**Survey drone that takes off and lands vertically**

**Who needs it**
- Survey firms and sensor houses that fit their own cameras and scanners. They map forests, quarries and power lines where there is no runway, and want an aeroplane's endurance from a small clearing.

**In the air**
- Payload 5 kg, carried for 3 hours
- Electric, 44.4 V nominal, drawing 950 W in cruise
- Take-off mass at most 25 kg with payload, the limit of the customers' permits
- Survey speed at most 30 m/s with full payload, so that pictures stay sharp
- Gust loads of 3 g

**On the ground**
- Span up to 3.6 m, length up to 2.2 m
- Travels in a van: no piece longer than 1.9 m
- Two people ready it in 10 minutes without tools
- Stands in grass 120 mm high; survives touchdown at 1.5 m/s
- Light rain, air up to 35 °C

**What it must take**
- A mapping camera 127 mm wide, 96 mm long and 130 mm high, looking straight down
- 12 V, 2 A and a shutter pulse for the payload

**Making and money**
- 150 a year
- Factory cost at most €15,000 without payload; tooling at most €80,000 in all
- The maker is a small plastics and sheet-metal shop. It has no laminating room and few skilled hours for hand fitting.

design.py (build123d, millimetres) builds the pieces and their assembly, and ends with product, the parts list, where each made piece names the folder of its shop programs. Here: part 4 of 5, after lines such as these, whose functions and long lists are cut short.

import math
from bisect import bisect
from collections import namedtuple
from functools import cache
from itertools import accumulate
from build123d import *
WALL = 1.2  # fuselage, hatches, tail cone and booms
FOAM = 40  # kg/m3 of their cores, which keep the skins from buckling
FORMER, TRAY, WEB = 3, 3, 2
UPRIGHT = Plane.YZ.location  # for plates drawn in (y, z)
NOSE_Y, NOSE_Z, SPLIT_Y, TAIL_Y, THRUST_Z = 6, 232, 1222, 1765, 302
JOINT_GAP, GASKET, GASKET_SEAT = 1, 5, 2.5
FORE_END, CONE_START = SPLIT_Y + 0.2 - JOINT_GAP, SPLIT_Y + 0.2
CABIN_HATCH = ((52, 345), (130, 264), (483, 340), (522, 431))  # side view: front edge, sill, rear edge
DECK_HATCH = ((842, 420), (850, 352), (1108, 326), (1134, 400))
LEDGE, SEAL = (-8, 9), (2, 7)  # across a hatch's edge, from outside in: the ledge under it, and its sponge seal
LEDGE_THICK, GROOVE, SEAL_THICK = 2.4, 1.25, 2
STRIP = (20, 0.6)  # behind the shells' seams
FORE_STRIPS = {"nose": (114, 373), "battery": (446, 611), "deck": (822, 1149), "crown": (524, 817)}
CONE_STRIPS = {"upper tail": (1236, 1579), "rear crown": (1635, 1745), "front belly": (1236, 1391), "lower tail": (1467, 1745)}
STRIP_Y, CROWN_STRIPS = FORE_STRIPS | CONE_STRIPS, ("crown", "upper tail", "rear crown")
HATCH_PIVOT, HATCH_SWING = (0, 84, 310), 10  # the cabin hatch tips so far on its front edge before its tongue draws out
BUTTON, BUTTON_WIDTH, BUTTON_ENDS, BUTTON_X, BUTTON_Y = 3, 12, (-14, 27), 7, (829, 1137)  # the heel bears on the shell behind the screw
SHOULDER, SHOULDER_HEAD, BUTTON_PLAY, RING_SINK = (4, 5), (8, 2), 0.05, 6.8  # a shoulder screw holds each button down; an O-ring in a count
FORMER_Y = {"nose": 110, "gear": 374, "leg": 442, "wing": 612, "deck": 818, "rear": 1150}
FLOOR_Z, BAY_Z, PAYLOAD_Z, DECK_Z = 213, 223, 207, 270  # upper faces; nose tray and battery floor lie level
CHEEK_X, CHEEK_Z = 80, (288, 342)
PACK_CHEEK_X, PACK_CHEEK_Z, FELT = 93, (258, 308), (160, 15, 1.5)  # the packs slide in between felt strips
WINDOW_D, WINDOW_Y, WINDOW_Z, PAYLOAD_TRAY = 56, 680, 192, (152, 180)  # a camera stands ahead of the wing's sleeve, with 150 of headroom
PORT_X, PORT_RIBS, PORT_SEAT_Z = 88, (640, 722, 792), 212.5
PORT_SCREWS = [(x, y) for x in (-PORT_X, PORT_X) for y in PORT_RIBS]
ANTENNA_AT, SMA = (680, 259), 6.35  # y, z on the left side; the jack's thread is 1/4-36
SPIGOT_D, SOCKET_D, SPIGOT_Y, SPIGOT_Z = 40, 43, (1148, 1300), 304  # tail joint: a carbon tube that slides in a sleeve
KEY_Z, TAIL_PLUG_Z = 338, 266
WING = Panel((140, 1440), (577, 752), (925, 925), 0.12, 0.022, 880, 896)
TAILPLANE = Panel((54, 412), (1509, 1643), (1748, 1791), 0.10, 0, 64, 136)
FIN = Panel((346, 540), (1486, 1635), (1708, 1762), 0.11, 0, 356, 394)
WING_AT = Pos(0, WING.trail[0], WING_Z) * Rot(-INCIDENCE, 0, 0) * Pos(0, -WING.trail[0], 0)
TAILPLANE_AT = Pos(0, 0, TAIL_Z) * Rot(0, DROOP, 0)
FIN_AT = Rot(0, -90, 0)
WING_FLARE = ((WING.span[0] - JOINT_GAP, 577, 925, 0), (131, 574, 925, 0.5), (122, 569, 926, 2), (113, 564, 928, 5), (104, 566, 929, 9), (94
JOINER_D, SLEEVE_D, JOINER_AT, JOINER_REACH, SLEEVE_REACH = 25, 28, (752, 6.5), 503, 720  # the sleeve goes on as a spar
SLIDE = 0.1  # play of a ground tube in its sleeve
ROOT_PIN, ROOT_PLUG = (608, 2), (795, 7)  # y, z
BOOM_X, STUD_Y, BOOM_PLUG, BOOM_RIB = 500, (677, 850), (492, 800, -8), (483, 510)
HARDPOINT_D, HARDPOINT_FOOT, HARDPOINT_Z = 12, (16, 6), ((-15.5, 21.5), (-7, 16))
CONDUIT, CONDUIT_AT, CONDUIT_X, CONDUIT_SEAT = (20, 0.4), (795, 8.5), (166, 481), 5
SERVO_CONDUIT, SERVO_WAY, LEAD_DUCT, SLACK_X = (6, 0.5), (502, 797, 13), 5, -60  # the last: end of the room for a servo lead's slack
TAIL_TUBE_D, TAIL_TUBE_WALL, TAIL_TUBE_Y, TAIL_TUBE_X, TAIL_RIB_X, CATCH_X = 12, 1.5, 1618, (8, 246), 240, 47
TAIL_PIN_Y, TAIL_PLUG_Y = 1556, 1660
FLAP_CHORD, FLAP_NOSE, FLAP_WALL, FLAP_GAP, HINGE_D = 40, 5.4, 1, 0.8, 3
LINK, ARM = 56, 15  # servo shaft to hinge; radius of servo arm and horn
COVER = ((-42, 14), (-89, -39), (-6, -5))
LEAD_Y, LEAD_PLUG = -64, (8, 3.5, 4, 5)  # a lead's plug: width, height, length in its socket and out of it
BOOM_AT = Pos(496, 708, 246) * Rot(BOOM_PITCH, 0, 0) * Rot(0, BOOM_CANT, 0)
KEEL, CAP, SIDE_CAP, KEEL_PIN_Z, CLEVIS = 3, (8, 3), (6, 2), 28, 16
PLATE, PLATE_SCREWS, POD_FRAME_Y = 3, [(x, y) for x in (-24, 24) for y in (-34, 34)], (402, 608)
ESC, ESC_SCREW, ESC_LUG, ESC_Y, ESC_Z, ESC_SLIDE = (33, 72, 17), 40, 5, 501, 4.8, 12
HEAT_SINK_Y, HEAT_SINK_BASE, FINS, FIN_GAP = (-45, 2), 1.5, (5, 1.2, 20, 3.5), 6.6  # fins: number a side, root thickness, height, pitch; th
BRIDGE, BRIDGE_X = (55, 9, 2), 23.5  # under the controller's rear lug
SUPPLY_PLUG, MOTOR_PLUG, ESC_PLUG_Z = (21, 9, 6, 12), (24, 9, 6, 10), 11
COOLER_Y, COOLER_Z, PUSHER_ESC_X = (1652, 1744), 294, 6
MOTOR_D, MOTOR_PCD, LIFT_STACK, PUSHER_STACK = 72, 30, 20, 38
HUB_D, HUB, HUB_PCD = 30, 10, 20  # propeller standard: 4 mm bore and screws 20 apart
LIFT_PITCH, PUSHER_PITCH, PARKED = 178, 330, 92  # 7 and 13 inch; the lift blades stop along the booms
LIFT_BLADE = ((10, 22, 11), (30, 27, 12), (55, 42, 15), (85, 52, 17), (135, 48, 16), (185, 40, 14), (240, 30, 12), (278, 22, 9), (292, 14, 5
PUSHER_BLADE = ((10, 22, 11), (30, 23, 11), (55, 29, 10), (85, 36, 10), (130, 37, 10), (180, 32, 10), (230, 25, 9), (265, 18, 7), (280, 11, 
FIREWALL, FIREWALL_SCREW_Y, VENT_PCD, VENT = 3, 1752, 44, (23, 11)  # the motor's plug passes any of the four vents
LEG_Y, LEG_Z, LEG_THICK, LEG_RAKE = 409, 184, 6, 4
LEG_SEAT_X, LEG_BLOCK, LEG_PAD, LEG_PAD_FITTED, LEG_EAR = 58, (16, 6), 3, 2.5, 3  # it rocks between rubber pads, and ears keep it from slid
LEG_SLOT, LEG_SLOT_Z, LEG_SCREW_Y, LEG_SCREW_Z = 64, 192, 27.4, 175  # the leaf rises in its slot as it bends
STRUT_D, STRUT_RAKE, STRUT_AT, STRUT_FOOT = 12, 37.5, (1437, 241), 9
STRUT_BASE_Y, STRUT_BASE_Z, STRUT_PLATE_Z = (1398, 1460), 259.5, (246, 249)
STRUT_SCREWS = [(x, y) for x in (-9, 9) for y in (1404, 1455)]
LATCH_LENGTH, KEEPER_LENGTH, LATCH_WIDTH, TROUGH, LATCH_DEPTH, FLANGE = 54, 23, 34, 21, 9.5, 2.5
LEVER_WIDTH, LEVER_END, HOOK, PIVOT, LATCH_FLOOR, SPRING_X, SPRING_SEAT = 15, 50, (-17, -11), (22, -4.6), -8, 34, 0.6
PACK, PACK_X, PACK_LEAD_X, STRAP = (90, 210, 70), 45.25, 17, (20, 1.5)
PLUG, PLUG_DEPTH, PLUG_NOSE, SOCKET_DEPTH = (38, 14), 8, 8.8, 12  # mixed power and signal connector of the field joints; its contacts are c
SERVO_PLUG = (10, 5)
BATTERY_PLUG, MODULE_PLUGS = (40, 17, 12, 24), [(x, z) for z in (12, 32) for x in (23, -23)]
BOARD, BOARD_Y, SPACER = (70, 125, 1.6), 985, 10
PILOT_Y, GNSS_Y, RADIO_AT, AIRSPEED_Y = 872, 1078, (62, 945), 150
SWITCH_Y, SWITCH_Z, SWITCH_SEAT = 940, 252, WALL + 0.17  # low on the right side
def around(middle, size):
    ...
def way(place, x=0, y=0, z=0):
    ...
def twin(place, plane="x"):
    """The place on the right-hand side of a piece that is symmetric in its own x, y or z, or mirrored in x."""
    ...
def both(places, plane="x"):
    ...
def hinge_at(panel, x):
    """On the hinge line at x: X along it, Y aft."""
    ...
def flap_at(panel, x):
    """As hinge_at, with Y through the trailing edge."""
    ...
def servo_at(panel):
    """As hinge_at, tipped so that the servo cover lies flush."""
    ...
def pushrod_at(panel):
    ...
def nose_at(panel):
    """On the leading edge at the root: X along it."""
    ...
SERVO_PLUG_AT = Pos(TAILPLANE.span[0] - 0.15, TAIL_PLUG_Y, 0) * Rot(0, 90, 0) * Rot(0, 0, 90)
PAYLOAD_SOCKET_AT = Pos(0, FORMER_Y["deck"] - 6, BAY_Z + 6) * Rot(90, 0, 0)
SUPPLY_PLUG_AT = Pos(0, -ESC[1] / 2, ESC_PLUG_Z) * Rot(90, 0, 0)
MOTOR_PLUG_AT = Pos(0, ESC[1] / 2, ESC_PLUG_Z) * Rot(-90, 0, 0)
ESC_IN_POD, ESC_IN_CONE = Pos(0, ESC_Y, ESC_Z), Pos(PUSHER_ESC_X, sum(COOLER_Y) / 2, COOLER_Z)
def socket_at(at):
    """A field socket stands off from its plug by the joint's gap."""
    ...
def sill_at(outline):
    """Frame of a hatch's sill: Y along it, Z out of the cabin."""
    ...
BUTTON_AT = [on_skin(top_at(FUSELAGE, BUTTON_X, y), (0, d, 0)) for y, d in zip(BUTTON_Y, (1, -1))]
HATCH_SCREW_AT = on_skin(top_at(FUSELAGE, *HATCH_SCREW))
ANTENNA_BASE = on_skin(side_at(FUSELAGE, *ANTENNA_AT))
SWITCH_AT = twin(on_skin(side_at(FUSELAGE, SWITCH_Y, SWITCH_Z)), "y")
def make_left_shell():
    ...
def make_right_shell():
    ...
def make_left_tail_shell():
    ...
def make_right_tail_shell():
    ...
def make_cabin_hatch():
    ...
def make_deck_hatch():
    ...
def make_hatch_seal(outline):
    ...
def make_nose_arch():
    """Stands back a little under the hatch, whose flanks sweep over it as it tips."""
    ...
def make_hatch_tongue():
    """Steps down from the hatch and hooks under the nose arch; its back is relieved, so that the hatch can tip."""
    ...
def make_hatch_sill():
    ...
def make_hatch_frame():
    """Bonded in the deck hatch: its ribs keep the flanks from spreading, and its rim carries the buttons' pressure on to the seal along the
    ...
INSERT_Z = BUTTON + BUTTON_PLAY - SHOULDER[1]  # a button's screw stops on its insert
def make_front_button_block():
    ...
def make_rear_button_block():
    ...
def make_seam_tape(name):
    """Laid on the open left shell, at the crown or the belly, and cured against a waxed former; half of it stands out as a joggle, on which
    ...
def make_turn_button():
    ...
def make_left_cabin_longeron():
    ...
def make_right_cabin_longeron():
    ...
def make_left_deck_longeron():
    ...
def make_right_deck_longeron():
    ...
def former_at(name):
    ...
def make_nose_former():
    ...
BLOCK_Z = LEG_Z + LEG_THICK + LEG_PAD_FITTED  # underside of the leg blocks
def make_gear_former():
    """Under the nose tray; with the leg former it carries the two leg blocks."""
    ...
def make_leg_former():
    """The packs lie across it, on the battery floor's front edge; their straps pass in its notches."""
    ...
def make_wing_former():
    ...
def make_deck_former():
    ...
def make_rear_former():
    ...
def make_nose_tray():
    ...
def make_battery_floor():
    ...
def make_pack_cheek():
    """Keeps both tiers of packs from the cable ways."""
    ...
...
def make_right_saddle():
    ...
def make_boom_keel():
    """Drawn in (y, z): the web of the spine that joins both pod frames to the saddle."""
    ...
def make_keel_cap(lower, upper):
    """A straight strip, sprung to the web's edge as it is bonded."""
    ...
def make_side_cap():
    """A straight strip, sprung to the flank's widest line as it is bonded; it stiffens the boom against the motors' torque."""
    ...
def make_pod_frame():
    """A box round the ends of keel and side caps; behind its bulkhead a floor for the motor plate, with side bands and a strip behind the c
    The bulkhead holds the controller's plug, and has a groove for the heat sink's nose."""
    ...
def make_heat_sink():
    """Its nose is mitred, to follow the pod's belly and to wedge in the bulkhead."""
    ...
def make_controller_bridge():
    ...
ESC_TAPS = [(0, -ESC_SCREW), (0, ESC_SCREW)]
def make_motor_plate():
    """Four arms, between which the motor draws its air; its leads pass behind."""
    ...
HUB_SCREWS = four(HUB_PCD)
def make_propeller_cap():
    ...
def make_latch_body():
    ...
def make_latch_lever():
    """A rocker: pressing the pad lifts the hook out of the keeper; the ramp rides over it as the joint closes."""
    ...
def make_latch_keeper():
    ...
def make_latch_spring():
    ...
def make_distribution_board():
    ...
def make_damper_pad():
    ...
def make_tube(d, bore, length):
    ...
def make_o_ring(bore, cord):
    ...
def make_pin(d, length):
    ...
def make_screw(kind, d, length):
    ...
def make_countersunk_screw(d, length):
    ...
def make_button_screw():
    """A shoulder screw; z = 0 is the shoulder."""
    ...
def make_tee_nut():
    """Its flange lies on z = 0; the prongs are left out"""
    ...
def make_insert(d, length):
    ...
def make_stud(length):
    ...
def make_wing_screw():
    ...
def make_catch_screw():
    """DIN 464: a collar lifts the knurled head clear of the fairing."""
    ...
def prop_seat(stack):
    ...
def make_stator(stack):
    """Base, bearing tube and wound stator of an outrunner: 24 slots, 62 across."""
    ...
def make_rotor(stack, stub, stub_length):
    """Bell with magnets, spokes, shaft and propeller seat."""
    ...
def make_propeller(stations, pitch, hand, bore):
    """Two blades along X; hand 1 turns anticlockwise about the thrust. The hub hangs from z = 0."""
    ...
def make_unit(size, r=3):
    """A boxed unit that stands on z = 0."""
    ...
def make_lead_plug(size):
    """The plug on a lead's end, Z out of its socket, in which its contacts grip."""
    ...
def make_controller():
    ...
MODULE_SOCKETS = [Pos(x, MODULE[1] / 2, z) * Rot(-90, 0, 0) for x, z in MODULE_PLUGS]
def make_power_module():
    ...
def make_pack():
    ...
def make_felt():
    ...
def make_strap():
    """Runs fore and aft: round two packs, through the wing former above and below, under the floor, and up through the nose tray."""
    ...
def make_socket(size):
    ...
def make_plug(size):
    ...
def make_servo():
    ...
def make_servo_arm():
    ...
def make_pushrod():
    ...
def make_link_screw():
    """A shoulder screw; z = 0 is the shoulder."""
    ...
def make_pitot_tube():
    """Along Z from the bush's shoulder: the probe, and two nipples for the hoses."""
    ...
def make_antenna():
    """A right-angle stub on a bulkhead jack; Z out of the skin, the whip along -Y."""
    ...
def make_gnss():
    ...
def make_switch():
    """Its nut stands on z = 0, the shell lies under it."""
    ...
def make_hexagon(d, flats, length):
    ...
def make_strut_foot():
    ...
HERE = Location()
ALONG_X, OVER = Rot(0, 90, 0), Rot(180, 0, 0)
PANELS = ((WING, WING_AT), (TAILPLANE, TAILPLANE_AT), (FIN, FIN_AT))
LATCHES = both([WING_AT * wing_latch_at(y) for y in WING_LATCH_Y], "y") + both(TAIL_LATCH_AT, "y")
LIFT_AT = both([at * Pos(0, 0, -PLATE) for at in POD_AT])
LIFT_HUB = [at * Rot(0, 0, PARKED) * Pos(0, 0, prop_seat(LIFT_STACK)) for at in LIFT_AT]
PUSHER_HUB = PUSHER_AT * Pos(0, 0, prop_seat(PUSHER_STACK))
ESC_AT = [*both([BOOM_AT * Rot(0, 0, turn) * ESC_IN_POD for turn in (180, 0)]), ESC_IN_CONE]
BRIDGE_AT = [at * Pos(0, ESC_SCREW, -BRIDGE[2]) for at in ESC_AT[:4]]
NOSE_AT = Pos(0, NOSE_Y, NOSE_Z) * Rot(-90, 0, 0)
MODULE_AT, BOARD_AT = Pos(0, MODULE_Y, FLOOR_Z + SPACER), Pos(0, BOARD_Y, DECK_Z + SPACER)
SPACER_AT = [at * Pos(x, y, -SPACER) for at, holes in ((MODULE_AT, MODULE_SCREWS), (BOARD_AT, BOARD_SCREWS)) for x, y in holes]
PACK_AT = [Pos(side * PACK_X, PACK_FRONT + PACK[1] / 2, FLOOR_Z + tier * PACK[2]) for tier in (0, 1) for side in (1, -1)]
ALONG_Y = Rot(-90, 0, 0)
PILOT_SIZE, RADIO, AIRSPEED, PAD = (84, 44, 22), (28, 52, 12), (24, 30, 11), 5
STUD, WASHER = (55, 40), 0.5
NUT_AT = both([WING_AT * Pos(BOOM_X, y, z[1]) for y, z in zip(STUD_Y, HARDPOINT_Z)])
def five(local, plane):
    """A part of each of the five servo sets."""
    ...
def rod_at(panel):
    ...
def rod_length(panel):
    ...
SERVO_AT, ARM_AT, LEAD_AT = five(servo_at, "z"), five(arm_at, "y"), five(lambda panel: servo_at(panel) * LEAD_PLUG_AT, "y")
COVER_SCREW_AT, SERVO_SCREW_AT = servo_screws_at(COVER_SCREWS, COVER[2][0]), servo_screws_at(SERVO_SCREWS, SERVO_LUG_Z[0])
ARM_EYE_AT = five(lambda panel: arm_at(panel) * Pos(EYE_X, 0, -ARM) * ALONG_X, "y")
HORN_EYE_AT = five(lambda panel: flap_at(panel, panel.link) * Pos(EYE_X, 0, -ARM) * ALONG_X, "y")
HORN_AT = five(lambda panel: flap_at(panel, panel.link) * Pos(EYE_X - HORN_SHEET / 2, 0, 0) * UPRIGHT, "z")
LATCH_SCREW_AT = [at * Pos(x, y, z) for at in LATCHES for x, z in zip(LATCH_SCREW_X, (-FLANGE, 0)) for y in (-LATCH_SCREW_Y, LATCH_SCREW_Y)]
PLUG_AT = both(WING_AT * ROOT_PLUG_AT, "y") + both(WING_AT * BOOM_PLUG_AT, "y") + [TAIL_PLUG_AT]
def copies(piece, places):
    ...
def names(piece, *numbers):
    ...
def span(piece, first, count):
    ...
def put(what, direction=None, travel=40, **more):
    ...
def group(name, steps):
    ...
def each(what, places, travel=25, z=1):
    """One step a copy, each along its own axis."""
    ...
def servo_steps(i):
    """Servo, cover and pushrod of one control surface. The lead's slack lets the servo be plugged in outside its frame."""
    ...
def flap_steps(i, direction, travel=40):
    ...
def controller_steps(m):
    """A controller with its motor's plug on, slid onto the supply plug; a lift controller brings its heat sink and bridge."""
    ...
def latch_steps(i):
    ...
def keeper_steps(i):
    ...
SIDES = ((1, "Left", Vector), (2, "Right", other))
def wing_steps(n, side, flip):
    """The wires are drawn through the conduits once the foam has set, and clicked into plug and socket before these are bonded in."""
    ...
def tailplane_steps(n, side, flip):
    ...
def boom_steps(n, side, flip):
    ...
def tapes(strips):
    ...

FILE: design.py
def order():
    fore, aft, up, down, left, right = map(Vector, ((0, -1, 0), (0, 1, 0), (0, 0, 1), (0, 0, -1), (1, 0, 0), (-1, 0, 0)))
    steps = [put("Leg former-1"), put(names("Leg block", 1, 2), fore), put("Gear former-1", fore), put("Nose tray-1", fore), put("Nose former-1", fore),
             put(["Battery floor-1", *names("Pack cheek", 1, 2)], aft), put("Wing former-1", aft), put(names("Pack pad", 1, 2), fore, 20),
             put(names("Cheek felt", 1, 2), right, 20), put(names("Cheek felt", 3, 4), left, 20),
             group("bay", [put("Bay frame-1"), put(span("Tee nut", 1, len(PORT_SCREWS)), up, 15)]), put("@bay", aft), put(names("Joiner cheek", 1, 2), aft), put("Deck former-1", aft), put("Payload socket-1", fore, 20),
             put("Avionics tray-1", aft), put("Rear former-1", aft), put(span("Spacer", 1, 8), up, 20), put(span("Tray screw", 1, 8), down, 15),
             group("left half", [put("Left shell-1"), put(tapes(FORE_STRIPS), right, 30), put("Antenna-1", way(ANTENNA_BASE, z=1), 20), put("Antenna nut-1", way(ANTENNA_BASE, z=-1), 15)]), put("@left half", left, 160),
             put("Nose arch-1", right, 160),
             group("sill", [put("Hatch sill-1"), *each(names("Hatch insert", 1, 2), both(HATCH_SCREW_AT, "y"))]), put("@sill", right, 160)]
    for n, name in ((1, "Front"), (2, "Rear")):
        steps += [group(f"block {n}", [put(f"{name} button block-1"), put(f"Button insert-{n}", way(BUTTON_AT[n - 1], z=1), 15)]), put(f"@block {n}", right, 120)]
    steps += [put(["Joint socket-1", "Nose block-1"], right, 130),
              group("right half", [put("Right shell-1"), put("Arming switch-1", way(SWITCH_AT, z=-1), 20), put("Switch nut-1", way(SWITCH_AT, z=1), 15)]), put("@right half", right, 160),
              put(["Field socket-5", "Spigot sleeve-1"], aft, 90),
              group("pitot", [put("Nose bush-1"), put("Pitot tube-1", aft, 150)]), put("@pitot", fore, 50)]
    for n, side, flip in SIDES:
        steps += [put(f"{side} cabin longeron-1", path=[list(flip((-24, 0, 0))), [0, -40, 160]]), put(f"{side} deck longeron-1", path=[list(flip((-34, 0, 0))), [0, 0, 120]]),
                  put(f"{side} root fairing-1", flip(left), 70), put(f"Field socket-{n}", flip(left)), put(f"Root gasket-{n}", flip(left))]
    steps += [group("legs", [put("Main leg-1"), put(names("Leg pad", 1, 2), down, 15), put(names("Leg pad", 3, 4), up, 15), *each(names("Leg shoe", 1, 2), both(SHOE_AT * SHOE_SOCKET, "y"), z=-1)]),
              put("@legs", down), put("Leg cover-1", down), put(span("Leg screw", 1, 4), down, 30), put(["Cabin seal-1", "Deck seal-1"], in_place="wound"),
              put("Centre sleeve-1", left, 290), *(step for i in range(6) for step in keeper_steps(i)),
              put(["Power module-1", "Distribution board-1", "Airspeed sensor-1", "Satellite receiver-1"], up, 200), put("Radio-1", path=[[0, 0, 30], [-40, 0, 0], [0, 0, 120]]),
              put(span("Board screw", 1, 8), up, 15),
              group("autopilot", [put("Damper pad-1"), put("Autopilot-1", up)]), put("@autopilot", path=[[0, 0, 22], [0, 30, 0], [0, 0, 120]])]

    fin_up, hinge = way(FIN_AT, z=1), FIN_AT * hinge_at(FIN, FIN.flap)
    steps += [group("fin", [put("Left fin skin-1"), put("Fin root-1", fin_up), put("Rudder spar-1", fin_up), put("Fin tip-1", fin_up), *flap_steps(4, aft, 60),
                            put("Rudder rod-1", way(hinge, x=-1), 250), put("Fin nose strip-1", fin_up), put("Right fin skin-1", fin_up), put("Fin core-1", in_place="poured"), *servo_steps(4)]),
              group("hub", [put("Tail hub-1"), put("Supply plug-5", aft, 20)]), group("strut", [put("Strut base-1"), put("Rear strut-1", STRUT_WAY, 70), put("Strut foot-1", STRUT_WAY)]),
              group("pusher", [put(["Pusher stator-1", "Pusher rotor-1"]), put("Firewall-1", fore), put(span("Motor screw", 1, 4), fore)]),
              group("tail section", [
                  put("Left tail shell-1"), put(tapes(CONE_STRIPS), right, 30), put(["Joint spigot-1", "Spigot ring-1", "Strut socket-1", "Cooling plate-1"], right, 130),
                  put("@hub", right, 80), put("Right tail shell-1", right, 80),
                  put(["Field plug-5", "Key pin-1", "Spigot tube-1"], fore, 90), put("Joint gasket-1", fore, 90),
                  *(step for n, side, flip in SIDES for step in (put(f"{side} tail fairing-1", flip(way(TAILPLANE_AT, x=1))), put(f"Servo socket-{n}", flip(way(TAILPLANE_AT, x=1))))),
                  put("@fin", up), *controller_steps(5), put("@pusher", aft), *each(span("Firewall screw", 1, 4), FIREWALL_TAPS, 15), put("@strut", STRUT_WAY, 70), put(span("Strut screw", 1, 4), down, 60)]),
              put("Wing joiner-1", left, 660)]
    for n, side, flip in SIDES:
        steps += [wing_steps(n, side, flip), put(f"@{side} wing", flip(left), 380), *latch_steps(2 * n - 2), *latch_steps(2 * n - 1),
                  boom_steps(n, side, flip), put(f"@{side} boom", way(WING_AT, z=-1), 70), *(put(span(piece, 2 * n - 1, 2), way(WING_AT, z=1), 25) for piece in ("Nut washer", "Thumb nut"))]
    steps += [put("@tail section", aft, 90), *latch_steps(4), *latch_steps(5)]
    for n, side, flip in SIDES:
        steps += [tailplane_steps(n, side, flip), put(f"@{side} tailplane", flip(way(TAILPLANE_AT, x=1)), 70), put(f"Catch screw-{n}", flip(way(TAILPLANE_AT, z=1)), 25)]
    steps += [put(f"Battery pack-{n}", path=[*[[0, 0, 30]] * (n < 3), [0, -142, 0], [0, 0, 220]]) for n in (1, 2, 3, 4)]
    steps += [put(names("Battery strap", 1, 2), in_place="tied"), put(span("Battery plug", 1, 4), aft, 20),
              group("pan", [put("Camera port-1"), put("Camera window-1", up), put("Payload tray-1", up)]), put("@pan", down, 50), put(span("Pan screw", 1, len(PORT_SCREWS)), down, 20),
              group("deck", [put("Deck hatch-1"), put("Hatch frame-1", down, 60)]), put("@deck", up, 70), group("hatch", [put("Cabin hatch-1"), put("Hatch tongue-1", down)]),
              put("@hatch", path=[[0, 13, 6.7], [0, 0, 90]], turn={"at": list(HATCH_PIVOT), "axis": [1, 0, 0], "angle": HATCH_SWING}), *each(names("Hatch screw", 1, 2), both(HATCH_SCREW_AT, "y")),
              *(step for piece in ("Turn button", "Friction ring", "Button screw") for step in each(names(piece, 1, 2), BUTTON_AT, 15))]
    for m, (at, blade) in enumerate(zip(LIFT_HUB, BLADES), 1):
        steps += [put(blade, way(at, z=-1), 25), put(f"Propeller cap-{m}", way(at, z=-1), 15), put(span("Propeller screw", 4 * m - 3, 4), way(at, z=-1), 25)]
    return steps + [put("Pusher propeller-1", aft), put("Spinner nut-1", aft)]


BLADES = ("Clockwise propeller-1", "Anticlockwise propeller-1", "Anticlockwise propeller-2", "Clockwise propeller-2")


def joins():
    found = []

    def join(how, piece, *others):
        found.extend([piece, name, how] for name in others)
    formers = [f"{name.capitalize()} former-1" for name in FORMER_Y if name != "gear"]
    for tray, pair in zip(("Nose tray-1", "Battery floor-1", "Bay frame-1", "Avionics tray-1"), zip(formers, formers[1:])):
        join("glue", tray, *pair, "Left shell-1", "Right shell-1")
    join("glue", "Left shell-1", "Right shell-1")
    join("glue", "Left tail shell-1", "Right tail shell-1")
    for n, side, _ in SIDES:
        join("glue", f"{side} shell-1", *formers[1:], "Gear former-1", *tapes(FORE_STRIPS), "Nose arch-1", "Hatch sill-1", "Front button block-1", "Rear button block-1", "Joint socket-1", "Nose block-1",
             f"{side} cabin longeron-1", f"{side} deck longeron-1", f"{side} root fairing-1")
        join("glue", f"Joiner cheek-{n}", "Wing former-1", "Deck former-1", "Centre sleeve-1")
        join("glue", f"Pack cheek-{n}", "Leg former-1", "Wing former-1", *span("Cheek felt", 2 * n - 1, 2))
        join("glue", f"Pack pad-{n}", "Wing former-1")
        join("glue", f"Leg block-{n}", "Gear former-1", "Leg former-1")
        join("glue", "Main leg-1", f"Leg shoe-{n}", *names("Leg pad", n, n + 2))
        join("glue", "Cabin seal-1", f"{side} cabin longeron-1")  # self-adhesive
        join("glue", "Deck seal-1", f"{side} deck longeron-1")
        join("glue", f"{side} root fairing-1", "Centre sleeve-1", f"Field socket-{n}", f"Root gasket-{n}")
        for skin in ("upper", "lower"):
            join("glue", f"{side} {skin} wing skin-1", f"{side} root rib-1", f"{side} boom rib-1", f"{side} servo rib-1", f"{side} wing tip-1",
                 f"Aileron spar-{n}", f"{side} nose strip-1", f"Trailing strip-{n}", f"{side} inner core-1", f"{side} outer core-1")
            join("glue", f"{side} {skin} tail skin-1", f"{side} tail root-1", f"Tailplane tip-{n}", f"Elevator spar-{n}", f"Tailplane rib-{n}", f"Tailplane nose strip-{n}", f"{side} tail core-1")
        join("glue", f"{side} root rib-1", f"Wing sleeve-{n}", f"Field plug-{n}", f"Root pin-{n}")
        join("glue", f"{side} boom rib-1", f"Wing sleeve-{n}", f"Field socket-{n + 2}", f"Front hardpoint-{n}", f"Rear hardpoint-{n}")
        join("glue", f"Wing conduit-{n}", f"{side} root rib-1", f"{side} boom rib-1")
        join("glue", f"Servo conduit-{n}", f"{side} boom rib-1", f"{side} servo rib-1")
        join("glue", f"Wing sleeve-{n}", f"Sleeve stop-{n}", f"{side} inner core-1", f"{side} outer core-1")
        join("glue", f"Aileron spar-{n}", *span("Hinge lug", 2 * n - 1, 2))
        join("glue", f"Elevator spar-{n}", f"Hinge lug-{n + 4}")
        join("glue", f"Aileron rod-{n}", f"{side} servo rib-1", f"{side} wing tip-1")
        join("glue", f"{side} tail root-1", f"Tailplane tube-{n}", f"Tail pin-{n}", f"Servo plug-{n}", f"Elevator rod-{n}")
        join("glue", f"Tailplane rib-{n}", f"Tailplane tube-{n}")
        join("glue", f"{side} tail shell-1", "Joint spigot-1", "Spigot ring-1", *tapes(CONE_STRIPS), "Strut socket-1", "Tail hub-1", "Cooling plate-1", f"{side} tail fairing-1", "Fin root-1")
        join("glue", f"{side} tail fairing-1", f"Servo socket-{n}")
        join("glue", f"{side} fin skin-1", "Fin root-1", "Fin tip-1", "Rudder spar-1", "Fin nose strip-1", "Fin core-1")
        halves, pods = span("Boom shell", 2 * n - 1, 2), span("Pod frame", 2 * n - 1, 2)
        join("glue", halves[0], halves[1])
        for half, cap in zip(halves, span("Side cap", 2 * n - 1, 2)):
            join("glue", half, f"Upper cap-{n}", f"Lower cap-{n}", cap, f"{side} saddle-1", *pods)
            join("glue", cap, f"{side} saddle-1", *pods)
        join("glue", f"Boom keel-{n}", f"Upper cap-{n}", f"Lower cap-{n}", *pods)
        join("glue", f"Lower cap-{n}", *pods)
        join("glue", f"Upper cap-{n}", f"{side} saddle-1", *pods)
        join("glue", f"{side} saddle-1", f"Field plug-{n + 2}")
        for m in (2 * n - 1, 2 * n):
            join("press", f"Pod frame-{m}", *span("Plate insert", 4 * m - 3, 4), *span("Bridge insert", 2 * m - 1, 2))  # melted in
            join("glue", f"Pod frame-{m}", f"Supply plug-{m}")  # with a controller on it as the jig
            join("glue", f"Motor controller-{m}", f"Heat sink-{m}")  # with heat-conducting epoxy
        join("press", f"{side} saddle-1", *span("Stud insert", 2 * n - 1, 2))  # melted in with a hot tip
        join("glue", f"Boom keel-{n}", *span("Keel pin", 2 * n - 1, 2))
        join("glue", f"Horn-{n}", f"Aileron-{n}")
        join("glue", f"Horn-{n + 2}", f"Elevator-{n}")
        join("press", f"Hatch insert-{n}", "Hatch sill-1")  # melted in
        join("press", f"Button insert-{n}", ("Front", "Rear")[n - 1] + " button block-1")  # melted in
        join("tie", f"Battery strap-{n}", "Nose tray-1", "Wing former-1", f"Battery pack-{n + 2}")  # drawn tight through a buckle at the front, and closed by hook and loop
    join("glue", "Nose tray-1", "Gear former-1", "Battery floor-1")
    join("press", "Bay frame-1", *span("Tee nut", 1, len(PORT_SCREWS)))  # by their prongs
    join("glue", "Deck former-1", "Payload socket-1")
    join("glue", "Fin root-1", "Tail hub-1", "Rudder rod-1")
    join("glue", "Horn-5", "Rudder-1")
    join("glue", "Camera port-1", "Camera window-1", "Payload tray-1")
    join("glue", "Nose bush-1", "Nose block-1", "Pitot tube-1")
    for n in range(1, 6):
        join("press", f"Servo-{n}", f"Lead plug-{n}")  # plugged in by hand and latched
        join("press", f"Motor controller-{n}", f"Supply plug-{n}", f"Motor plug-{n}")  # held by their contacts
    join("glue", "Cabin hatch-1", "Hatch tongue-1")
    join("glue", "Deck hatch-1", "Hatch frame-1")
    join("glue", "Tail hub-1", "Supply plug-5")
    join("glue", "Joint socket-1", "Field socket-5")
    join("glue", "Spigot sleeve-1", "Joint socket-1", "Rear former-1")
    join("glue", "Joint spigot-1", "Field plug-5", "Key pin-1", "Joint gasket-1")
    join("glue", "Spigot tube-1", "Joint spigot-1", "Spigot ring-1")
    join("glue", "Strut base-1", "Rear strut-1")
    join("press", "Rear strut-1", "Strut foot-1")
    join("glue", "Avionics tray-1", "Damper pad-1", "Radio-1", "Satellite receiver-1")  # on double-sided tape
    join("glue", "Damper pad-1", "Autopilot-1")  # on tape
    join("glue", "Nose tray-1", "Airspeed sensor-1")  # on tape
    join("press", "Power module-1", *span("Battery plug", 1, 4))  # plugged in by hand, and held by their contacts
    for n in range(1, 7):
        join("press", f"Latch body-{n}", f"Latch pin-{n}")
    return found


def hinge(name, on, moves, at, axis, limits=None, **more):
    return {"name": name, "type": "hinge", "on": on, "moves": moves, "at": list(at.position), "axis": list(way(at, **{axis: 1})), **({"range": limits} if limits else {}), **more}


def made(material, finish, *pieces):
    return {name: {"folder": name.lower().replace(" ", "_"), "material": material, "finish": finish} for name in pieces}


def handed(*pieces):
    return [f"{side} {piece}" for piece in pieces for side in ("Left", "Right")]


def bought(name, finish, material, grams, threads=()):
    return {"bought": name, "finish": finish, "material": material, "grams": grams, **({"threads": list(threads)} if threads else {})}


def thread(d, pitch, start, end, male=False):
    return {"male": male, "d": d, "pitch": pitch, "from": list(start), "to": list(end)}


def carbon(d, bore, length, fit=""):
    kind = f"tube {d} x {bore:g}" if bore else f"rod {d}"
    return bought(f"carbon fibre {kind}, {length:g} long{fit}", "#1c1c1e plastic", "carbon fibre", round(math.pi / 4 * (d * d - bore * bore) * length * 0.00155))


def conduit_tube(size, length):
    d, wall = size
    return bought(f"thin-walled PETG tube {d} x {wall}, {length} long", "clear", "PETG", round(math.pi * (d - wall) * wall * length * 0.00127, 1))


def carbon_strip(size):
    return bought(f"pultruded carbon fibre strip {size[0]} x {size[1]}, {2 * KEEL_END} long", "#1c1c1e plastic", "carbon fibre", round(size[0] * size[1] * 2 * KEEL_END * 0.00155))


def poured(foam):
    return bought(f"two-part polyurethane pouring resin, which rises to a rigid foam of {FOAM} kg/m3", "#d9c98a plastic", "resin", round(foam.volume * FOAM / 1e6))


if __name__ == "__main__":
    m3x6, m3x8 = make_screw("ISO7380", 3, 6), make_screw("ISO7380", 3, 8)
    joiner = WING_AT * Pos(0, *JOINER_AT)
    centre, sleeve, strut = 2 * (WING.span[0] - JOINT_GAP) - 1, SLEEVE_REACH - WING.span[0] - 1, round(STRUT_END - STRUT_TOP) - 1
    spigot_at, socket_length, spigot_length = Pos(0, SPIGOT_Y[0], SPIGOT_Z) * ALONG_Y, SPLIT_Y - SPIGOT_Y[0] - 1, SPIGOT_Y[1] - SPIGOT_Y[0]
    conduit_length, lead_length = CONDUIT_X[1] - CONDUIT_X[0], math.floor(lead_way(WING)[1] - 1.5)
    cores = {"Left inner core": make_left_inner_core(), "Right inner core": make_right_inner_core(), "Left outer core": make_left_outer_core(), "Right outer core": make_right_outer_core(),
             "Left tail core": make_left_tail_core(), "Right tail core": make_right_tail_core(), "Fin core": make_fin_core()}
    assembly = Compound(children=[
        HERE * make_left_shell(),  # Left shell-1
        HERE * make_right_shell(),  # Right shell-1
        sill_at(CABIN_HATCH) * make_cabin_hatch(),  # Cabin hatch-1
        sill_at(DECK_HATCH) * make_deck_hatch(),  # Deck hatch-1
        sill_at(DECK_HATCH) * make_hatch_frame(),  # Hatch frame-1
        HERE * make_hatch_tongue(),  # Hatch tongue-1
        HERE * make_nose_arch(),  # Nose arch-1
        HERE * make_hatch_sill(),  # Hatch sill-1
        HERE * make_hatch_seal(CABIN_HATCH),  # Cabin seal-1
        HERE * make_hatch_seal(DECK_HATCH),  # Deck seal-1
        HERE * make_seam_tape("nose"),  # Nose seam tape-1
        HERE * make_seam_tape("battery"),  # Battery seam tape-1
        HERE * make_seam_tape("deck"),  # Deck seam tape-1
        HERE * make_seam_tape("crown"),  # Crown seam tape-1
        *copies(make_insert(4, 6), both(HATCH_SCREW_AT * Pos(0, 0, -1.6), "y")),  # Hatch insert
        *copies(make_wing_screw(), both(HATCH_SCREW_AT, "y")),  # Hatch screw
        HERE * make_front_button_block(),  # Front button block-1
        HERE * make_rear_button_block(),  # Rear button block-1
        *copies(make_insert(3, 4), [at * Pos(0, 0, INSERT_Z) for at in BUTTON_AT]),  # Button insert
        *copies(make_turn_button(), BUTTON_AT),  # Turn button
        *copies(make_o_ring(SHOULDER[0], 1), [at * Pos(0, 0, BUTTON - 0.35) for at in BUTTON_AT]),  # Friction ring
        *copies(make_button_screw(), [at * Pos(0, 0, INSERT_Z) for at in BUTTON_AT]),  # Button screw
        sill_at(CABIN_HATCH) * make_left_cabin_longeron(),  # Left cabin longeron-1
        sill_at(CABIN_HATCH) * make_right_cabin_longeron(),  # Right cabin longeron-1
        sill_at(DECK_HATCH) * make_left_deck_longeron(),  # Left deck longeron-1
        sill_at(DECK_HATCH) * make_right_deck_longeron(),  # Right deck longeron-1
        former_at("nose") * make_nose_former(),  # Nose former-1
        former_at("gear") * make_gear_former(),  # Gear former-1
        former_at("leg") * make_leg_former(),  # Leg former-1
        former_at("wing") * make_wing_former(),  # Wing former-1
        former_at("deck") * make_deck_former(),  # Deck former-1
        former_at("rear") * make_rear_former(),  # Rear former-1
        Pos(0, 0, FLOOR_Z - TRAY) * make_nose_tray(),  # Nose tray-1
        Pos(0, 0, FLOOR_Z - TRAY) * make_battery_floor(),  # Battery floor-1
        Pos(0, 0, BAY_Z - TRAY) * make_bay_frame(),  # Bay frame-1
        *copies(make_tee_nut(), [Pos(*at, BAY_Z) for at in PORT_SCREWS]),  # Tee nut
        *copies(make_screw("ISO7380", 4, 12), [Pos(*at, PORT_SEAT_Z) * OVER for at in PORT_SCREWS]),  # Pan screw
        Pos(0, 0, PAYLOAD_Z - TRAY) * make_payload_tray(),  # Payload tray-1
        PAYLOAD_SOCKET_AT * make_socket(SERVO_PLUG),  # Payload socket-1
        *copies(make_pack_cheek(), both(Pos(PACK_CHEEK_X, 0, 0) * UPRIGHT, "z")),  # Pack cheek
        *copies(make_felt(), both([Pos(PACK_CHEEK_X - FORMER / 2, (FORMER_Y["leg"] + FORMER + FORMER_Y["wing"]) / 2, z) for z in around(sum(PACK_CHEEK_Z) / 2, 35)], "y")),  # Cheek felt
        *copies(make_pack_pad(), both(Pos(PACK_X, FORMER_Y["wing"], FLOOR_Z + PACK[2]) * Rot(90, 0, 0))),  # Pack pad
        Pos(0, 0, DECK_Z - TRAY) * make_avionics_tray(),  # Avionics tray-1
        *copies(make_joiner_cheek(), both(Pos(CHEEK_X, 0, 0) * UPRIGHT, "z")),  # Joiner cheek
        HERE * make_camera_port(),  # Camera port-1
        Pos(0, WINDOW_Y, WINDOW_Z - 2) * make_tube(WINDOW_D, 0, 2),  # Camera window-1
        HERE * make_nose_block(),  # Nose block-1
        NOSE_AT * make_nose_bush(),  # Nose bush-1
        NOSE_AT * make_pitot_tube(),  # Pitot tube-1
        ANTENNA_BASE * make_antenna(),  # Antenna-1
        ANTENNA_BASE * Pos(0, 0, -WALL - 0.08) * OVER * make_hexagon(SMA, 8, 1.8),  # Antenna nut-1
        WING_AT * make_left_root_fairing(),  # Left root fairing-1
        twin(WING_AT) * make_right_root_fairing(),  # Right root fairing-1
        *copies(make_root_gasket(), both(WING_AT * Pos(WING_FLARE[0][0] - GASKET_SEAT, *ROOT_PLUG) * ALONG_X * Rot(0, 0, 90), "y")),  # Root gasket
        joiner * Pos(-centre / 2, 0, 0) * ALONG_X * make_tube(SLEEVE_D, JOINER_D + SLIDE, centre),  # Centre sleeve-1
        joiner * Pos(-JOINER_REACH, 0, 0) * ALONG_X * make_tube(JOINER_D, JOINER_D - 4, 2 * JOINER_REACH),  # Wing joiner-1
        HERE * make_joint_socket(),  # Joint socket-1
        spigot_at * make_tube(SOCKET_D, SPIGOT_D + SLIDE, socket_length),  # Spigot sleeve-1
        *copies(make_leg_block(), both(Pos(LEG_SEAT_X, LEG_Y, BLOCK_Z))),  # Leg block
        LEG_AT * make_main_leg(),  # Main leg-1
        *copies(make_leg_shoe(), both(SHOE_AT, "y")),  # Leg shoe
        *copies(make_leg_pad(), [at for z in (LEG_Z - LEG_PAD, LEG_Z + LEG_THICK) for at in both(Pos(LEG_SEAT_X, LEG_Y, z))]),  # Leg pad
        HERE * make_leg_cover(),  # Leg cover-1
        *copies(make_screw("ISO4762", 3, 25), [Pos(*at, LEG_SCREW_Z) * OVER for at in LEG_SCREWS]),  # Leg screw

        *copies(make_pack(), PACK_AT),  # Battery pack
        *copies(make_strap(), both(Pos(PACK_X, 0, 0))),  # Battery strap
        MODULE_AT * make_power_module(),  # Power module-1
        *copies(make_lead_plug(BATTERY_PLUG), [MODULE_AT * at for at in MODULE_SOCKETS]),  # Battery plug
        BOARD_AT * make_distribution_board(),  # Distribution board-1
        *copies(make_hexagon(3, 5.5, SPACER), SPACER_AT),  # Spacer
        *copies(m3x8, [at * Pos(0, 0, -TRAY) * OVER for at in SPACER_AT]),  # Tray screw
        *copies(m3x6, [at * Pos(0, 0, SPACER + BOARD[2]) for at in SPACER_AT]),  # Board screw
        Pos(0, PILOT_Y, DECK_Z) * make_damper_pad(),  # Damper pad-1
        Pos(0, PILOT_Y, DECK_Z + PAD) * make_unit(PILOT_SIZE, 5),  # Autopilot-1
        Pos(0, GNSS_Y, DECK_Z) * make_gnss(),  # Satellite receiver-1
        Pos(*RADIO_AT, DECK_Z) * make_unit(RADIO),  # Radio-1
        SWITCH_AT * make_switch(),  # Arming switch-1
        SWITCH_AT * make_hexagon(7, 10, 2),  # Switch nut-1
        Pos(0, AIRSPEED_Y, FLOOR_Z) * make_unit(AIRSPEED),  # Airspeed sensor-1
        *copies(make_socket(PLUG), map(socket_at, PLUG_AT)),  # Field socket
        *copies(make_plug(PLUG), PLUG_AT),  # Field plug

        WING_AT * make_left_upper_wing_skin(),  # Left upper wing skin-1
        WING_AT * make_left_lower_wing_skin(),  # Left lower wing skin-1
        twin(WING_AT) * make_right_upper_wing_skin(),  # Right upper wing skin-1
        twin(WING_AT) * make_right_lower_wing_skin(),  # Right lower wing skin-1
        WING_AT * make_left_wing_tip(),  # Left wing tip-1
        twin(WING_AT) * make_right_wing_tip(),  # Right wing tip-1
        WING_AT * make_left_root_rib(),  # Left root rib-1
        twin(WING_AT) * make_right_root_rib(),  # Right root rib-1
        WING_AT * make_left_boom_rib(),  # Left boom rib-1
        twin(WING_AT) * make_right_boom_rib(),  # Right boom rib-1
        WING_AT * make_left_servo_rib(),  # Left servo rib-1
        twin(WING_AT) * make_right_servo_rib(),  # Right servo rib-1
        WING_AT * nose_at(WING) * make_left_nose_strip(),  # Left nose strip-1
        twin(WING_AT * nose_at(WING)) * make_right_nose_strip(),  # Right nose strip-1
        *copies(make_trailing_strip(), both(WING_AT * Pos((WING.span[0] + WING.flap) / 2, 0, 0))),  # Trailing strip
        *copies(make_aileron_spar(), both(WING_AT * hinge_spar_at(WING), "z")),  # Aileron spar
        WING_AT * cores["Left inner core"],  # Left inner core-1
        twin(WING_AT) * cores["Right inner core"],  # Right inner core-1
        WING_AT * cores["Left outer core"],  # Left outer core-1
        twin(WING_AT) * cores["Right outer core"],  # Right outer core-1
        *copies(make_hinge_lug(), [place for panel, at in PANELS for place in both([at * lug for lug in lugs_at(panel)], "z")]),  # Hinge lug
        *copies(make_tube(SLEEVE_D, JOINER_D + SLIDE, sleeve), both(joiner * Pos(SLEEVE_REACH - sleeve, 0, 0) * ALONG_X, "y")),  # Wing sleeve
        *copies(make_sleeve_stop(), both(joiner * Pos(JOINER_REACH, 0, 0) * ALONG_X, "y")),  # Sleeve stop
        *copies(make_tube(CONDUIT[0], CONDUIT[0] - 2 * CONDUIT[1], conduit_length), both(WING_AT * Pos(CONDUIT_X[0], *CONDUIT_AT) * ALONG_X, "y")),  # Wing conduit
        *copies(make_tube(SERVO_CONDUIT[0], SERVO_CONDUIT[0] - 2 * SERVO_CONDUIT[1], lead_length), both(WING_AT * lead_way(WING)[0], "y")),  # Servo conduit
        *copies(make_pin(6, 30), both(WING_AT * Pos(WING.span[0] - 14, *ROOT_PIN) * ALONG_X, "y")),  # Root pin
        *copies(make_front_hardpoint(), both(WING_AT * Pos(BOOM_X, STUD_Y[0], HARDPOINT_Z[0][0]))),  # Front hardpoint
        *copies(make_rear_hardpoint(), both(WING_AT * Pos(BOOM_X, STUD_Y[1], HARDPOINT_Z[1][0]))),  # Rear hardpoint
        *copies(make_tube(10, 5.3, WASHER), NUT_AT),  # Nut washer
        *copies(make_thumb_nut(), [at * Pos(0, 0, WASHER) for at in NUT_AT]),  # Thumb nut
        *copies(make_aileron(), both(WING_AT * flap_at(WING, WING.flap), "z")),  # Aileron
        *copies(make_tube(HINGE_D, 0, rod_length(WING)), both(WING_AT * rod_at(WING), "y")),  # Aileron rod

        *copies(make_boom_shell(), both([BOOM_AT, BOOM_AT * Rot(0, 0, 180)], "y")),  # Boom shell
        *copies(make_boom_keel(), both(BOOM_AT * UPRIGHT, "z")),  # Boom keel

        *copies(make_keel_cap((2, -CAP[1]), (2, 0)), both(BOOM_AT * UPRIGHT, "z")),  # Upper cap
        *copies(make_keel_cap((1, 0), (1, CAP[1])), both(BOOM_AT * UPRIGHT, "z")),  # Lower cap
        *copies(make_side_cap(), both([BOOM_AT, BOOM_AT * Rot(0, 0, 180)], "y")),  # Side cap
        BOOM_AT * make_left_saddle(),  # Left saddle-1
        twin(BOOM_AT) * make_right_saddle(),  # Right saddle-1
        *copies(make_pin(4, CLEVIS), both([BOOM_AT * Pos(-CLEVIS / 2, y, KEEL_PIN_Z) * ALONG_X for y in KEEL_PIN_Y], "y")),  # Keel pin
        *copies(make_insert(5, 8), both([BOOM_AT * at for at in STUD_AT])),  # Stud insert
        *copies(make_stud(STUD[0]), both(BOOM_AT * STUD_AT[0] * Pos(0, 0, STUD[0] - 8))),  # Front stud
        *copies(make_stud(STUD[1]), both(BOOM_AT * STUD_AT[1] * Pos(0, 0, STUD[1] - 8))),  # Rear stud
        *copies(make_pod_frame(), both([BOOM_AT * Rot(0, 0, turn) for turn in (180, 0)])),  # Pod frame
        *copies(make_insert(4, 6), [at * Pos(x, y, PLATE) * OVER for at in LIFT_AT for x, y in PLATE_SCREWS]),  # Plate insert
        *copies(make_motor_plate(), LIFT_AT),  # Motor plate
        *copies(make_screw("ISO7380", 4, 8), [at * Pos(x, y, 0) * OVER for at in LIFT_AT for x, y in PLATE_SCREWS]),  # Plate screw
        *copies(make_stator(LIFT_STACK), LIFT_AT),  # Lift stator
        *copies(make_rotor(LIFT_STACK, 4, HUB + 2), [at * Rot(0, 0, PARKED) for at in LIFT_AT]),  # Lift rotor
        *copies(make_countersunk_screw(4, 10), [at * Pos(x, y, PLATE) for at in LIFT_AT for x, y in MOTOR_SCREWS]),  # Lift motor screw
        *copies(make_screw("ISO4762", 4, 10), [PUSHER_AT * Pos(x, y, FIREWALL) for x, y in MOTOR_SCREWS]),  # Motor screw
        *copies(make_propeller(LIFT_BLADE, LIFT_PITCH, -1, 4), LIFT_HUB[::3]),  # Clockwise propeller
        *copies(make_propeller(LIFT_BLADE, LIFT_PITCH, 1, 4), LIFT_HUB[1:3]),  # Anticlockwise propeller
        *copies(make_propeller_cap(), [at * Pos(0, 0, -HUB - PLATE) for at in LIFT_HUB]),  # Propeller cap
        *copies(make_screw("ISO4762", 3, 18), [at * Pos(x, y, -HUB - PLATE) * OVER for at in LIFT_HUB for x, y in HUB_SCREWS]),  # Propeller screw
        *copies(make_controller(), ESC_AT),  # Motor controller
        *copies(make_lead_plug(SUPPLY_PLUG), [at * SUPPLY_PLUG_AT for at in ESC_AT]),  # Supply plug
        *copies(make_lead_plug(MOTOR_PLUG), [at * MOTOR_PLUG_AT for at in ESC_AT]),  # Motor plug
        *copies(make_heat_sink(), ESC_AT[:4]),  # Heat sink
        *copies(make_controller_bridge(), BRIDGE_AT),  # Controller bridge
        *copies(m3x6, [at * Pos(x, y, -thick) * OVER for at in ESC_AT for (x, y), thick in zip(ESC_TAPS, (WEB, WEB) if at is ESC_IN_CONE else (HEAT_SINK_BASE, BRIDGE[2]))]),  # Controller screw
        *copies(make_insert(3, 4), [at * Pos(x, 0, BRIDGE[2]) * OVER for at in BRIDGE_AT for x in (-BRIDGE_X, BRIDGE_X)]),  # Bridge insert
        *copies(m3x6, [at * Pos(x, 0, 0) * OVER for at in BRIDGE_AT for x in (-BRIDGE_X, BRIDGE_X)]),  # Bridge screw

        HERE * make_left_tail_shell(),  # Left tail shell-1
        HERE * make_right_tail_shell(),  # Right tail shell-1
        HERE * make_joint_spigot(),  # Joint spigot-1
        HERE * make_spigot_ring(),  # Spigot ring-1
        spigot_at * make_tube(SPIGOT_D, SPIGOT_D - 3, spigot_length),  # Spigot tube-1
        Pos(0, SPLIT_Y - 14, KEY_Z) * ALONG_Y * make_pin(6, 30),  # Key pin-1
        Pos(0, CONE_START + GASKET_SEAT - GASKET, SPIGOT_Z) * ALONG_Y * make_joint_gasket(),  # Joint gasket-1
        HERE * make_seam_tape("upper tail"),  # Upper tail seam tape-1
        HERE * make_seam_tape("rear crown"),  # Rear crown seam tape-1
        HERE * make_seam_tape("front belly"),  # Front belly seam tape-1
        HERE * make_seam_tape("lower tail"),  # Lower tail seam tape-1
        HERE * make_strut_socket(),  # Strut socket-1
        HERE * make_strut_base(),  # Strut base-1
        *copies(make_screw("TAPPING", 2.9, 9.5), [Pos(*at, STRUT_PLATE_Z[0]) * OVER for at in STRUT_SCREWS]),  # Strut screw
        STRUT_BASE * Pos(0, 0, STRUT_END - 1 - strut) * make_tube(STRUT_D, STRUT_D - 4, strut),  # Rear strut-1
        STRUT_BASE * Pos(0, 0, STRUT_END) * make_strut_foot(),  # Strut foot-1
        HERE * make_tail_hub(),  # Tail hub-1
        Pos(0, 0, COOLER_Z - WEB) * make_cooling_plate(),  # Cooling plate-1
        PUSHER_AT * make_firewall(),  # Firewall-1
        *copies(m3x6, [at * Pos(0, 0, 1.75) for at in FIREWALL_TAPS]),  # Firewall screw
        PUSHER_AT * make_stator(PUSHER_STACK),  # Pusher stator-1
        PUSHER_AT * make_rotor(PUSHER_STACK, 8, HUB + 12),  # Pusher rotor-1
        PUSHER_HUB * make_propeller(PUSHER_BLADE, PUSHER_PITCH, -1, 8),  # Pusher propeller-1
        PUSHER_HUB * Pos(0, 0, -HUB) * OVER * make_spinner_nut(),  # Spinner nut-1
        TAILPLANE_AT * make_left_tail_fairing(),  # Left tail fairing-1
        twin(TAILPLANE_AT) * make_right_tail_fairing(),  # Right tail fairing-1
        TAILPLANE_AT * make_left_upper_tail_skin(),  # Left upper tail skin-1
        TAILPLANE_AT * make_left_lower_tail_skin(),  # Left lower tail skin-1
        twin(TAILPLANE_AT) * make_right_upper_tail_skin(),  # Right upper tail skin-1
        twin(TAILPLANE_AT) * make_right_lower_tail_skin(),  # Right lower tail skin-1
        TAILPLANE_AT * make_left_tail_root(),  # Left tail root-1
        twin(TAILPLANE_AT) * make_right_tail_root(),  # Right tail root-1
        TAILPLANE_AT * cores["Left tail core"],  # Left tail core-1
        twin(TAILPLANE_AT) * cores["Right tail core"],  # Right tail core-1
        *copies(make_tailplane_nose_strip(), both(TAILPLANE_AT * nose_at(TAILPLANE), "z")),  # Tailplane nose strip
        *copies(make_tailplane_tip(), both(TAILPLANE_AT, "z")),  # Tailplane tip
        *copies(make_tailplane_rib(), both(TAILPLANE_AT * Pos(TAIL_RIB_X, 0, 0) * UPRIGHT, "z")),  # Tailplane rib
        *copies(make_elevator_spar(), both(TAILPLANE_AT * hinge_spar_at(TAILPLANE), "z")),  # Elevator spar
        *copies(make_tailplane_tube(), both(TAILPLANE_AT * Pos(0, TAIL_TUBE_Y, 0), "y")),  # Tailplane tube
        *copies(make_pin(4, 20), both(TAILPLANE_AT * Pos(TAILPLANE.span[0] - 9, TAIL_PIN_Y, 0) * ALONG_X, "y")),  # Tail pin
        *copies(make_catch_screw(), both(TAILPLANE_AT * Pos(CATCH_X, TAIL_TUBE_Y, CATCH_Z))),  # Catch screw
        *copies(make_socket(SERVO_PLUG), both(TAILPLANE_AT * SERVO_PLUG_AT, "y")),  # Servo socket
        *copies(make_plug(SERVO_PLUG), both(TAILPLANE_AT * SERVO_PLUG_AT, "y")),  # Servo plug
        *copies(make_elevator(), both(TAILPLANE_AT * flap_at(TAILPLANE, TAILPLANE.flap), "z")),  # Elevator
        *copies(make_tube(HINGE_D, 0, rod_length(TAILPLANE)), both(TAILPLANE_AT * rod_at(TAILPLANE), "y")),  # Elevator rod
        FIN_AT * make_left_fin_skin(),  # Left fin skin-1
        FIN_AT * make_right_fin_skin(),  # Right fin skin-1
        FIN_AT * nose_at(FIN) * make_fin_nose_strip(),  # Fin nose strip-1
        FIN_AT * cores["Fin core"],  # Fin core-1
        FIN_AT * make_fin_root(),  # Fin root-1
        FIN_AT * make_fin_tip(),  # Fin tip-1
        FIN_AT * hinge_spar_at(FIN) * make_rudder_spar(),  # Rudder spar-1
        FIN_AT * flap_at(FIN, FIN.flap) * make_rudder(),  # Rudder-1
        FIN_AT * rod_at(FIN) * make_tube(HINGE_D, 0, rod_length(FIN)),  # Rudder rod-1

        *copies(make_servo(), SERVO_AT),  # Servo
        *copies(make_servo_arm(), ARM_AT),  # Servo arm
        *copies(make_servo_cover(), five(lambda panel: servo_at(panel) * Pos(0, 0, sum(COVER[2]) / 2), "z")),  # Servo cover
        *copies(make_screw("TAPPING", 2.2, 6.5), COVER_SCREW_AT),  # Tapping screw
        *copies(make_screw("TAPPING", 2.2, 6.5), SERVO_SCREW_AT),  # Servo screw
        *copies(make_lead_plug(LEAD_PLUG), LEAD_AT),  # Lead plug
        *copies(make_horn(), HORN_AT),  # Horn
        *copies(make_pushrod(), five(pushrod_at, "x")),  # Pushrod
        *copies(make_link_screw(), ARM_EYE_AT + HORN_EYE_AT),  # Link screw
        *copies(make_latch_body(), LATCHES),  # Latch body
        *copies(make_latch_lever(), LATCHES),  # Latch lever
        *copies(make_latch_keeper(), [at * Pos(0, 0, -2 * FLANGE) for at in LATCHES]),  # Latch keeper
        *copies(make_latch_spring(), [at * Pos(SPRING_X, 0, LATCH_FLOOR - SPRING_SEAT) for at in LATCHES]),  # Latch spring
        *copies(make_pin(3, 20), [at * Pos(PIVOT[0], 10, PIVOT[1]) * Rot(90, 0, 0) for at in LATCHES]),  # Latch pin
        *copies(make_screw("TAPPING", 2.2, 9.5), LATCH_SCREW_AT),  # Latch screw
    ])

    WHITE, CARBON, BLACK, GREY = "#f2f3f5 paint", "#202124 plastic", "#1b1b1d anodised", "#77797c anodised"
    LIFT_MOTOR = "brushless outrunner motor 6220, 200 rpm/V, 50 V, 55 A lasting and 87 A peak, 4200 W, two shielded ball bearings, with Hall index sensor and thermistor"
    PUSHER_MOTOR = "brushless outrunner motor 6238, 180 rpm/V, 50 V 85 A 4100 W, two shielded ball bearings, with Hall index sensor and thermistor"
    WING_SERVO = "digital wing servo 8.4 V, 1.1 N m, 1.6 A at stall, steel gears 300:1, with potentiometer and output arm"
    BASE_TAPS = [thread(4, 0.7, (x, y, 0), (x, y, -7.5)) for x, y in MOTOR_SCREWS]
    CASE_TAPS = [thread(3, 0.5, (x, y, 0), (x, y, ESC_LUG)) for x, y in ESC_TAPS]
    GROUND, WOUND = ", ground to h8", ", wound on a ground mandrel, bore H9"
    THROW = (20, 20, 25, 25, 25)
    FLAP_AT = five(lambda panel: flap_at(panel, panel.link), "y")
    product = {
        "name": "VTOL fixed-wing survey drone",
        "yearly": 150,
        "pieces": {
            **made("PC", WHITE, *handed("shell", "tail shell"), "Cabin hatch", "Deck hatch", "Boom shell", "Aileron", "Elevator", "Rudder"),
            **made("aluminium 5052-H32", WHITE, *handed("upper wing skin", "lower wing skin", "upper tail skin", "lower tail skin", "fin skin")),
            **made("aluminium 5052-H32", "anodised aluminium", *handed("nose strip"), "Tailplane nose strip", "Fin nose strip"),
            **made("PA12", WHITE, *handed("root fairing", "wing tip", "saddle", "tail fairing"), "Tailplane tip", "Fin tip", "Fin root", "Camera port", "Leg cover", "Leg shoe"),
            **made("PA12", "#d8d8d4 plastic", *handed("root rib", "boom rib", "servo rib", "tail root", "cabin longeron", "deck longeron"), "Hatch tongue", "Hatch frame", "Nose arch", "Hatch sill",
                   "Front button block", "Rear button block", "Nose block", "Joint socket", "Joint spigot", "Spigot ring", "Tail hub", "Pod frame"),
            **made("PA12", "black plastic", "Strut socket", "Strut base"),
            **made("plywood", "plywood", *(f"{name.capitalize()} former" for name in FORMER_Y), "Nose tray", "Battery floor", "Bay frame", "Payload tray", "Avionics tray", "Joiner cheek", "Pack cheek"),
            **made("spruce", "spruce", "Trailing strip"),
            **made("phenolic laminate", CARBON, "Boom keel", "Tailplane rib", "Hinge lug", "Aileron spar", "Elevator spar", "Rudder spar", "Servo cover"),
            **made("aluminium 7075-T6", "anodised aluminium", "Tailplane tube"),
            **made("aluminium 7075-T6", WHITE, "Main leg"),
            **made("aluminium 6061-T6", BLACK, "Motor plate", "Propeller cap", "Spinner nut", "Latch body", "Latch keeper"),
            **made("aluminium 6061-T6", GREY, "Latch lever", "Nose bush"),
            **made("aluminium 6061-T6", "anodised aluminium", "Leg block", "Firewall", "Front hardpoint", "Rear hardpoint", "Cooling plate", "Turn button", "Controller bridge"),
            **made("aluminium 6063-T6", BLACK, "Heat sink"),
            **made("aluminium 5052-H32", BLACK, "Horn"),
            **made("stainless steel 304", "stainless steel", "Latch spring"),
            **made("foam", "#303030 foam", "Damper pad", "Pack pad", "Joint gasket", "Root gasket", "Sleeve stop"),
            **made("rubber", "black rubber", "Leg pad"),
            **made("FR4", "green", "Distribution board"),
            "Thumb nut": {**made("aluminium 6061-T6", GREY, "Thumb nut")["Thumb nut"], "threads": [thread(5, 0.8, (0, 0, 0), (0, 0, NUT_HEIGHT[1]))]},
            "Lift stator": bought(LIFT_MOTOR, "#2a2220 paint", "aluminium", 310, BASE_TAPS),
            "Lift rotor": bought(LIFT_MOTOR, "black paint", "aluminium", 185, [thread(3, 0.5, (x, y, prop_seat(LIFT_STACK)), (x, y, prop_seat(LIFT_STACK) + 7)) for x, y in HUB_SCREWS]),
            "Pusher stator": bought(PUSHER_MOTOR, "#2a2220 paint", "aluminium", 340, BASE_TAPS),
            "Pusher rotor": bought(PUSHER_MOTOR, "black paint", "aluminium", 223, [thread(8, 1.25, (0, 0, prop_seat(PUSHER_STACK) - 8), (0, 0, prop_seat(PUSHER_STACK) - HUB - 12), True)]),
            "Clockwise propeller": bought("carbon propeller 23 x 7 inch, clockwise", CARBON, "carbon fibre", 60),
            "Anticlockwise propeller": bought("carbon propeller 23 x 7 inch, anticlockwise", CARBON, "carbon fibre", 60),
            "Pusher propeller": bought("carbon pusher propeller 22 x 13 inch", CARBON, "carbon fibre", 80),
            "Motor controller": bought("brushless motor controller 60 V 100 A, with opto-isolated pulse input, brake, propeller parking and thermistor input, in an aluminium case", BLACK, "aluminium", 85, CASE_TAPS),
            "Supply plug": bought("blind-mate plug, 2 power poles 60 V 100 A and 2 signal poles", "#e0b010 plastic", "PA6", 7),
            "Motor plug": bought("latching plug, 3 power poles 60 V 100 A and 4 signal poles", "#e0b010 plastic", "PA6", 8),
            "Lead plug": bought("latching plug, 3 poles 3 A", "black plastic", "PA6", 0.4),
            "Servo": bought(WING_SERVO, "#8a1c1c paint", "aluminium", 27),
            "Servo arm": bought(WING_SERVO, "aluminium", "aluminium", 2, [thread(2, 0.4, (1, 0, -ARM), (-1, 0, -ARM))]),
            "Pushrod": bought(f"steel pushrod M2 with two nylon rod ends, {LINK} between centres", "#8d9094 plastic", "PA6", 2),
            "Link screw": bought("shoulder screw M2, shoulder 3 x 3, stainless, thread lock", "stainless steel", "stainless steel", 0.4, [thread(2, 0.4, (0, 0, 0), (0, 0, -2.5), True)]),
            "Battery pack": bought("lithium-ion battery pack 6S 22.2 V 36 Ah (800 Wh), with protection, thermistor and pull loop", "#27406b plastic", "lithium cells", 2425),
            "Battery strap": bought("hook-and-loop strap 20 x 850, with buckle", "#b02020 fabric", "fabric", 16),
            "Battery plug": bought("anti-spark battery plug QS10-S, 180 A lasting and 300 A peak", "black plastic", "PA6", 38),
            "Power module": bought("power module 60 V 500 A, 2 series x 2 parallel QS10 inlets, with current sensor and fused outlets", BLACK, "aluminium", 260),
            "Autopilot": bought("autopilot 5 V 3 W, two supply inlets, three inertial sensors and barometer", "#d86a1a plastic", "aluminium", 75),
            "Satellite receiver": bought("GNSS receiver with compass 5 V, on its mast", "black plastic", "ABS", 48),
            "Radio": bought("data and command radio 12 V 4 W, 10 km", BLACK, "aluminium", 35),
            "Antenna": bought("right-angle stub antenna on an SMA bulkhead jack", "black plastic", "brass", 8, [thread(SMA, 0.706, (0, 0, 0), (0, 0, -9), True)]),
            "Antenna nut": bought("SMA panel nut 1/4-36", "brass", "brass", 0.4, [thread(SMA, 0.706, (0, 0, 0), (0, 0, 1.8))]),
            "Airspeed sensor": bought("differential pressure sensor 5 V", "black plastic", "ABS", 9),
            "Pitot tube": bought("pitot-static tube 4 x 140", "#77797c paint", "aluminium", 7),
            "Arming switch": bought("push-button arming switch with lamp, 5 V 1 A, bush M7 x 0.75", "#b02020 plastic", "PA6", 2, [thread(7, 0.75, (0, 0, -SWITCH_SEAT), (0, 0, 2.5), True)]),
            "Switch nut": bought("panel nut M7 x 0.75", "stainless steel", "stainless steel", 0.7, [thread(7, 0.75, (0, 0, 0), (0, 0, 2))]),
            "Field socket": bought("blind-mate socket, 2 power poles 60 V 180 A and 9 signal poles", "#e0b010 plastic", "PA6", 12),
            "Field plug": bought("blind-mate plug, 2 power poles 60 V 180 A and 9 signal poles", "#e0b010 plastic", "PA6", 12),
            "Servo socket": bought("servo socket, 3 poles 3 A", "black plastic", "PA6", 1),
            "Servo plug": bought("servo plug, 3 poles 3 A", "black plastic", "PA6", 1),
            "Payload socket": bought("keyed socket, 3 poles 3 A", "#b02020 plastic", "PA6", 1),
            "Tee nut": bought("pronged tee nut M4 x 6, stainless", "stainless steel", "stainless steel", 1.7, [thread(4, 0.7, (0, 0, -6), (0, 0, 1))]),
            **{f"{name} seal": bought(f"self-adhesive EPDM sponge tape {SEAL[1] - SEAL[0]} x {SEAL_THICK}", "#303030 foam", "foam EPDM", grams) for name, grams in (("Cabin", 2.5), ("Deck", 1.6))},
            **{f"{name.capitalize()} seam tape": bought(f"woven glass tape {STRIP[0]} wide, {y1 - y0} long, bedded in epoxy", "#d5d9c5 fabric", "fabric", round(STRIP[0] * STRIP[1] * (y1 - y0) * 0.0016, 1))
               for name, (y0, y1) in STRIP_Y.items()},
            "Cheek felt": bought("self-adhesive felt strip {1} x {2}, {0} long".format(*FELT), "#303030 fabric", "felt", 1),
            **{name: poured(foam) for name, foam in cores.items()},
            "Upper cap": carbon_strip(CAP),
            "Lower cap": carbon_strip(CAP),
            "Side cap": carbon_strip(SIDE_CAP),
            "Wing conduit": conduit_tube(CONDUIT, conduit_length),
            "Servo conduit": conduit_tube(SERVO_CONDUIT, lead_length),
            "Spigot tube": carbon(SPIGOT_D, SPIGOT_D - 3, spigot_length, GROUND),
            "Spigot sleeve": carbon(SOCKET_D, SPIGOT_D + SLIDE, socket_length, WOUND),
            "Camera window": bought(f"optical window {WINDOW_D} x 2", "clear", "glass", 12),
            "Wing joiner": carbon(JOINER_D, JOINER_D - 4, 2 * JOINER_REACH, GROUND),
            "Centre sleeve": carbon(SLEEVE_D, JOINER_D + SLIDE, centre, WOUND),
            "Wing sleeve": carbon(SLEEVE_D, JOINER_D + SLIDE, sleeve, WOUND),
            "Rear strut": carbon(STRUT_D, STRUT_D - 4, strut),
            "Aileron rod": carbon(HINGE_D, 0, rod_length(WING)),
            "Elevator rod": carbon(HINGE_D, 0, rod_length(TAILPLANE)),
            "Rudder rod": carbon(HINGE_D, 0, rod_length(FIN)),
            "Strut foot": bought("rubber ferrule for 12 mm tube", "black rubber", "rubber EPDM", 4),
            "Spacer": bought("hexagon spacer M3 x 10, tapped through", "aluminium", "aluminium", 0.6, [thread(3, 0.5, (0, 0, 0), (0, 0, SPACER))]),
            "Hatch screw": bought("wing screw M4 x 8, stainless, nylon patch DIN 267-28", "blackened steel", "stainless steel", 4, [thread(4, 0.7, (0, 0, 0), (0, 0, -8), True)]),
